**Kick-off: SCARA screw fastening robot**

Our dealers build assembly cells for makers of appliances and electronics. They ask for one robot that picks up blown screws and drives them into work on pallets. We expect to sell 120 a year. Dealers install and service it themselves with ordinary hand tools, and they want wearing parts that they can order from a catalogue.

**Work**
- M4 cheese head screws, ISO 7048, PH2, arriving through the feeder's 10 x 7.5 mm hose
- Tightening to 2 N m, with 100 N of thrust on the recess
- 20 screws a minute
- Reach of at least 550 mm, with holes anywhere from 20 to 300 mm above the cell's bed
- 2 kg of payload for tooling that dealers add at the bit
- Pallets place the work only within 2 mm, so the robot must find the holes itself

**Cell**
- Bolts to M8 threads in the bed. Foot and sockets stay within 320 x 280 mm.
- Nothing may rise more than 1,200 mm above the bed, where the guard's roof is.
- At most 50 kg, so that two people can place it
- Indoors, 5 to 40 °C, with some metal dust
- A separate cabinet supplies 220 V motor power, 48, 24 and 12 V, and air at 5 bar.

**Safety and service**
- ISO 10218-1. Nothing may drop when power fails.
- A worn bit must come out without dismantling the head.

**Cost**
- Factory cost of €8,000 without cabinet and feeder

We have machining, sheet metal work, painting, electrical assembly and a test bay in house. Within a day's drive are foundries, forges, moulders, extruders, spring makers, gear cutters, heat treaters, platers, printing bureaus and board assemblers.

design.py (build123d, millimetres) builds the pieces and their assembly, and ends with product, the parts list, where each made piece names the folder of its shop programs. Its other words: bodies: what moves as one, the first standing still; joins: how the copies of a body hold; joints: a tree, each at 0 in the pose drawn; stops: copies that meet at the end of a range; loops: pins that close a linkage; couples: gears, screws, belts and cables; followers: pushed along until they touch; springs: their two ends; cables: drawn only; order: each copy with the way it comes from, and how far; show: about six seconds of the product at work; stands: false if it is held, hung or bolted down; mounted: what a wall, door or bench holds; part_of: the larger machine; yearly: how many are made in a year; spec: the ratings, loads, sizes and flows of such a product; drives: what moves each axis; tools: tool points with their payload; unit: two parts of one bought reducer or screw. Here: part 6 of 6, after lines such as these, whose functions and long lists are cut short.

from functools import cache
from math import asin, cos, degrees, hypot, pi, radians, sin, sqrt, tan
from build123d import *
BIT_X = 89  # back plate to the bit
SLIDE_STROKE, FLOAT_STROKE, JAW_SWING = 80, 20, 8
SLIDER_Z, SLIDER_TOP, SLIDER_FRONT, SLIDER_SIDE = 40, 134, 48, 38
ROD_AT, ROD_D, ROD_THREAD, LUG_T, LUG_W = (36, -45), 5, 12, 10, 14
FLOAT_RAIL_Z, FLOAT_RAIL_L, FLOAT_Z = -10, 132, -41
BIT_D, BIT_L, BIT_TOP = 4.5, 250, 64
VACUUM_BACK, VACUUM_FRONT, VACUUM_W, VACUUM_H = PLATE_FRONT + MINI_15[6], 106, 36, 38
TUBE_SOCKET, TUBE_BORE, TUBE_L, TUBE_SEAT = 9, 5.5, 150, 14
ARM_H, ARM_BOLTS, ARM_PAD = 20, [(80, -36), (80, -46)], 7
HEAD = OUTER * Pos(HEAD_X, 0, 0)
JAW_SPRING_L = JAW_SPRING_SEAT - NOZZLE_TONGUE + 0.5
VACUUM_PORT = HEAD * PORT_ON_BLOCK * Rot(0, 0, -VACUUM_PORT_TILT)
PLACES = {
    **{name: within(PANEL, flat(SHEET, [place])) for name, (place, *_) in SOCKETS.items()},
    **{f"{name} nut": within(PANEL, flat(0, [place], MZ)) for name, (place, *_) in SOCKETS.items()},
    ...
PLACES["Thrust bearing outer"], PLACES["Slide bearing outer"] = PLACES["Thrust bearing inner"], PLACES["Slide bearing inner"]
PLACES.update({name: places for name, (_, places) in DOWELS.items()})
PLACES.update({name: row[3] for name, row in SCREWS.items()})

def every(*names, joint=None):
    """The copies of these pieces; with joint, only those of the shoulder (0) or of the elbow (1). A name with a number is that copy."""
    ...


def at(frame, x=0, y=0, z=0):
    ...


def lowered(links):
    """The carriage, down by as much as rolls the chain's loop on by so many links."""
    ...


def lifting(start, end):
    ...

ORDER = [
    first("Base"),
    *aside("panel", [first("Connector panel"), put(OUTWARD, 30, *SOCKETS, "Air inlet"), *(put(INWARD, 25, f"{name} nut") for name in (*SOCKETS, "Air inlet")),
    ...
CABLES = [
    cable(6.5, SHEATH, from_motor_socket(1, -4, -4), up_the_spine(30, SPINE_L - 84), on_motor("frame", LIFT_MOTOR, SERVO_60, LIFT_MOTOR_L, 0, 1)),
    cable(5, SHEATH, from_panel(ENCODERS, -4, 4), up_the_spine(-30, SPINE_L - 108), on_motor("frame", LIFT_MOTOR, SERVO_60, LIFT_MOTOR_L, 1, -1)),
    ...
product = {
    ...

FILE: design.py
    "springs": [
        {"copy": "Float spring-1", "from": ["tube", at(HEAD, *ROD_AT, FLOAT_Z + ARM_H / 2)], "to": ["slider", at(HEAD, *ROD_AT, SLIDER_TOP - LUG_T)]},
        *({"copy": f"Jaw spring-{k + 1}", "from": ["outer arm", at(place)], "to": [body, at(place, z=JAW_SPRING_L)]} for k, (body, place) in enumerate(zip(("left jaw", "right jaw"), PLACES["Jaw spring"]))),
    ],
    "drives": [
        {"joint": "lift", "by": ["Lift motor-1", "Lift motor shaft-1"], "rated": 700, "peak": 2100, "speed": 500, "brake": True},
        {"joint": "shoulder", "by": ["Shoulder motor-1", "Shoulder motor shaft-1"], "rated": 34, "peak": 74, "speed": 225, "brake": False},
        {"joint": "elbow", "by": ["Elbow motor-1", "Elbow motor shaft-1"], "rated": 24, "peak": 56, "speed": 360, "brake": False},
        {"joint": "tool slide", "by": ["Slide motor-1", "Slide motor shaft-1"], "rated": 170, "peak": 510, "speed": 500, "brake": True},
        {"joint": "spindle", "by": ["Screwdriver base-1", "Screwdriver spindle-1"], "rated": 0.45, "peak": 2, "speed": 12000, "brake": False},
    ],
    "tools": [{"on": "Bit-1", "at": at(HEAD, BIT_X, 0, BIT_TOP - BIT_L), "payload_kg": 2}],
    "cables": CABLES,
    "order": ORDER,
    "show": [
        *lifting(0, -3),
        {"move": {"shoulder": -110, "elbow": 190}, "seconds": 1.2},
        *lifting(-3, 2),
        {"move": {"tool slide": -60}, "seconds": 0.4},
        {"move": {"tool slide": -SLIDE_STROKE, "tube float": 16, "spindle": -1800}, "seconds": 0.7, "steady": True},  # clockwise from above
        {"move": {"tool slide": 0, "tube float": 0, **lowered(1)}, "seconds": 0.5},
        {"move": {"shoulder": -45, "elbow": 40, **lowered(2)}, "seconds": 1},
        {"move": {"tool slide": -SLIDE_STROKE, "spindle": -3600}, "seconds": 0.7},
        {"move": {"tool slide": 0, **lowered(1)}, "seconds": 0.4},
        {"move": {"shoulder": 0, "elbow": 0, **lowered(0)}, "seconds": 0.9},
    ],
    "part_of": "screw fastening cell",
    "stands": False,
    "mounted": every("Base", "Anchor bolt"),
    "spec": {
        "grams": 42000,
        # Suction, 0.6 bar under the room's air, that holds the screw's head on the tube's seat with 1.4 N; with no screw there it falls to 0.03 bar. It draws through the ring round the bit
        "flows": [{"of": "air", "bar": 0.6, "in": at(HEAD, BIT_X + (BIT_D + TUBE_BORE) / 4, 0, FLOAT_Z - VACUUM_H / 2 + TUBE_SEAT - TUBE_L + 6), "out": at(VACUUM_PORT, 12, 0, 12), "bore": (TUBE_BORE - BIT_D) / 2}],
    },
}
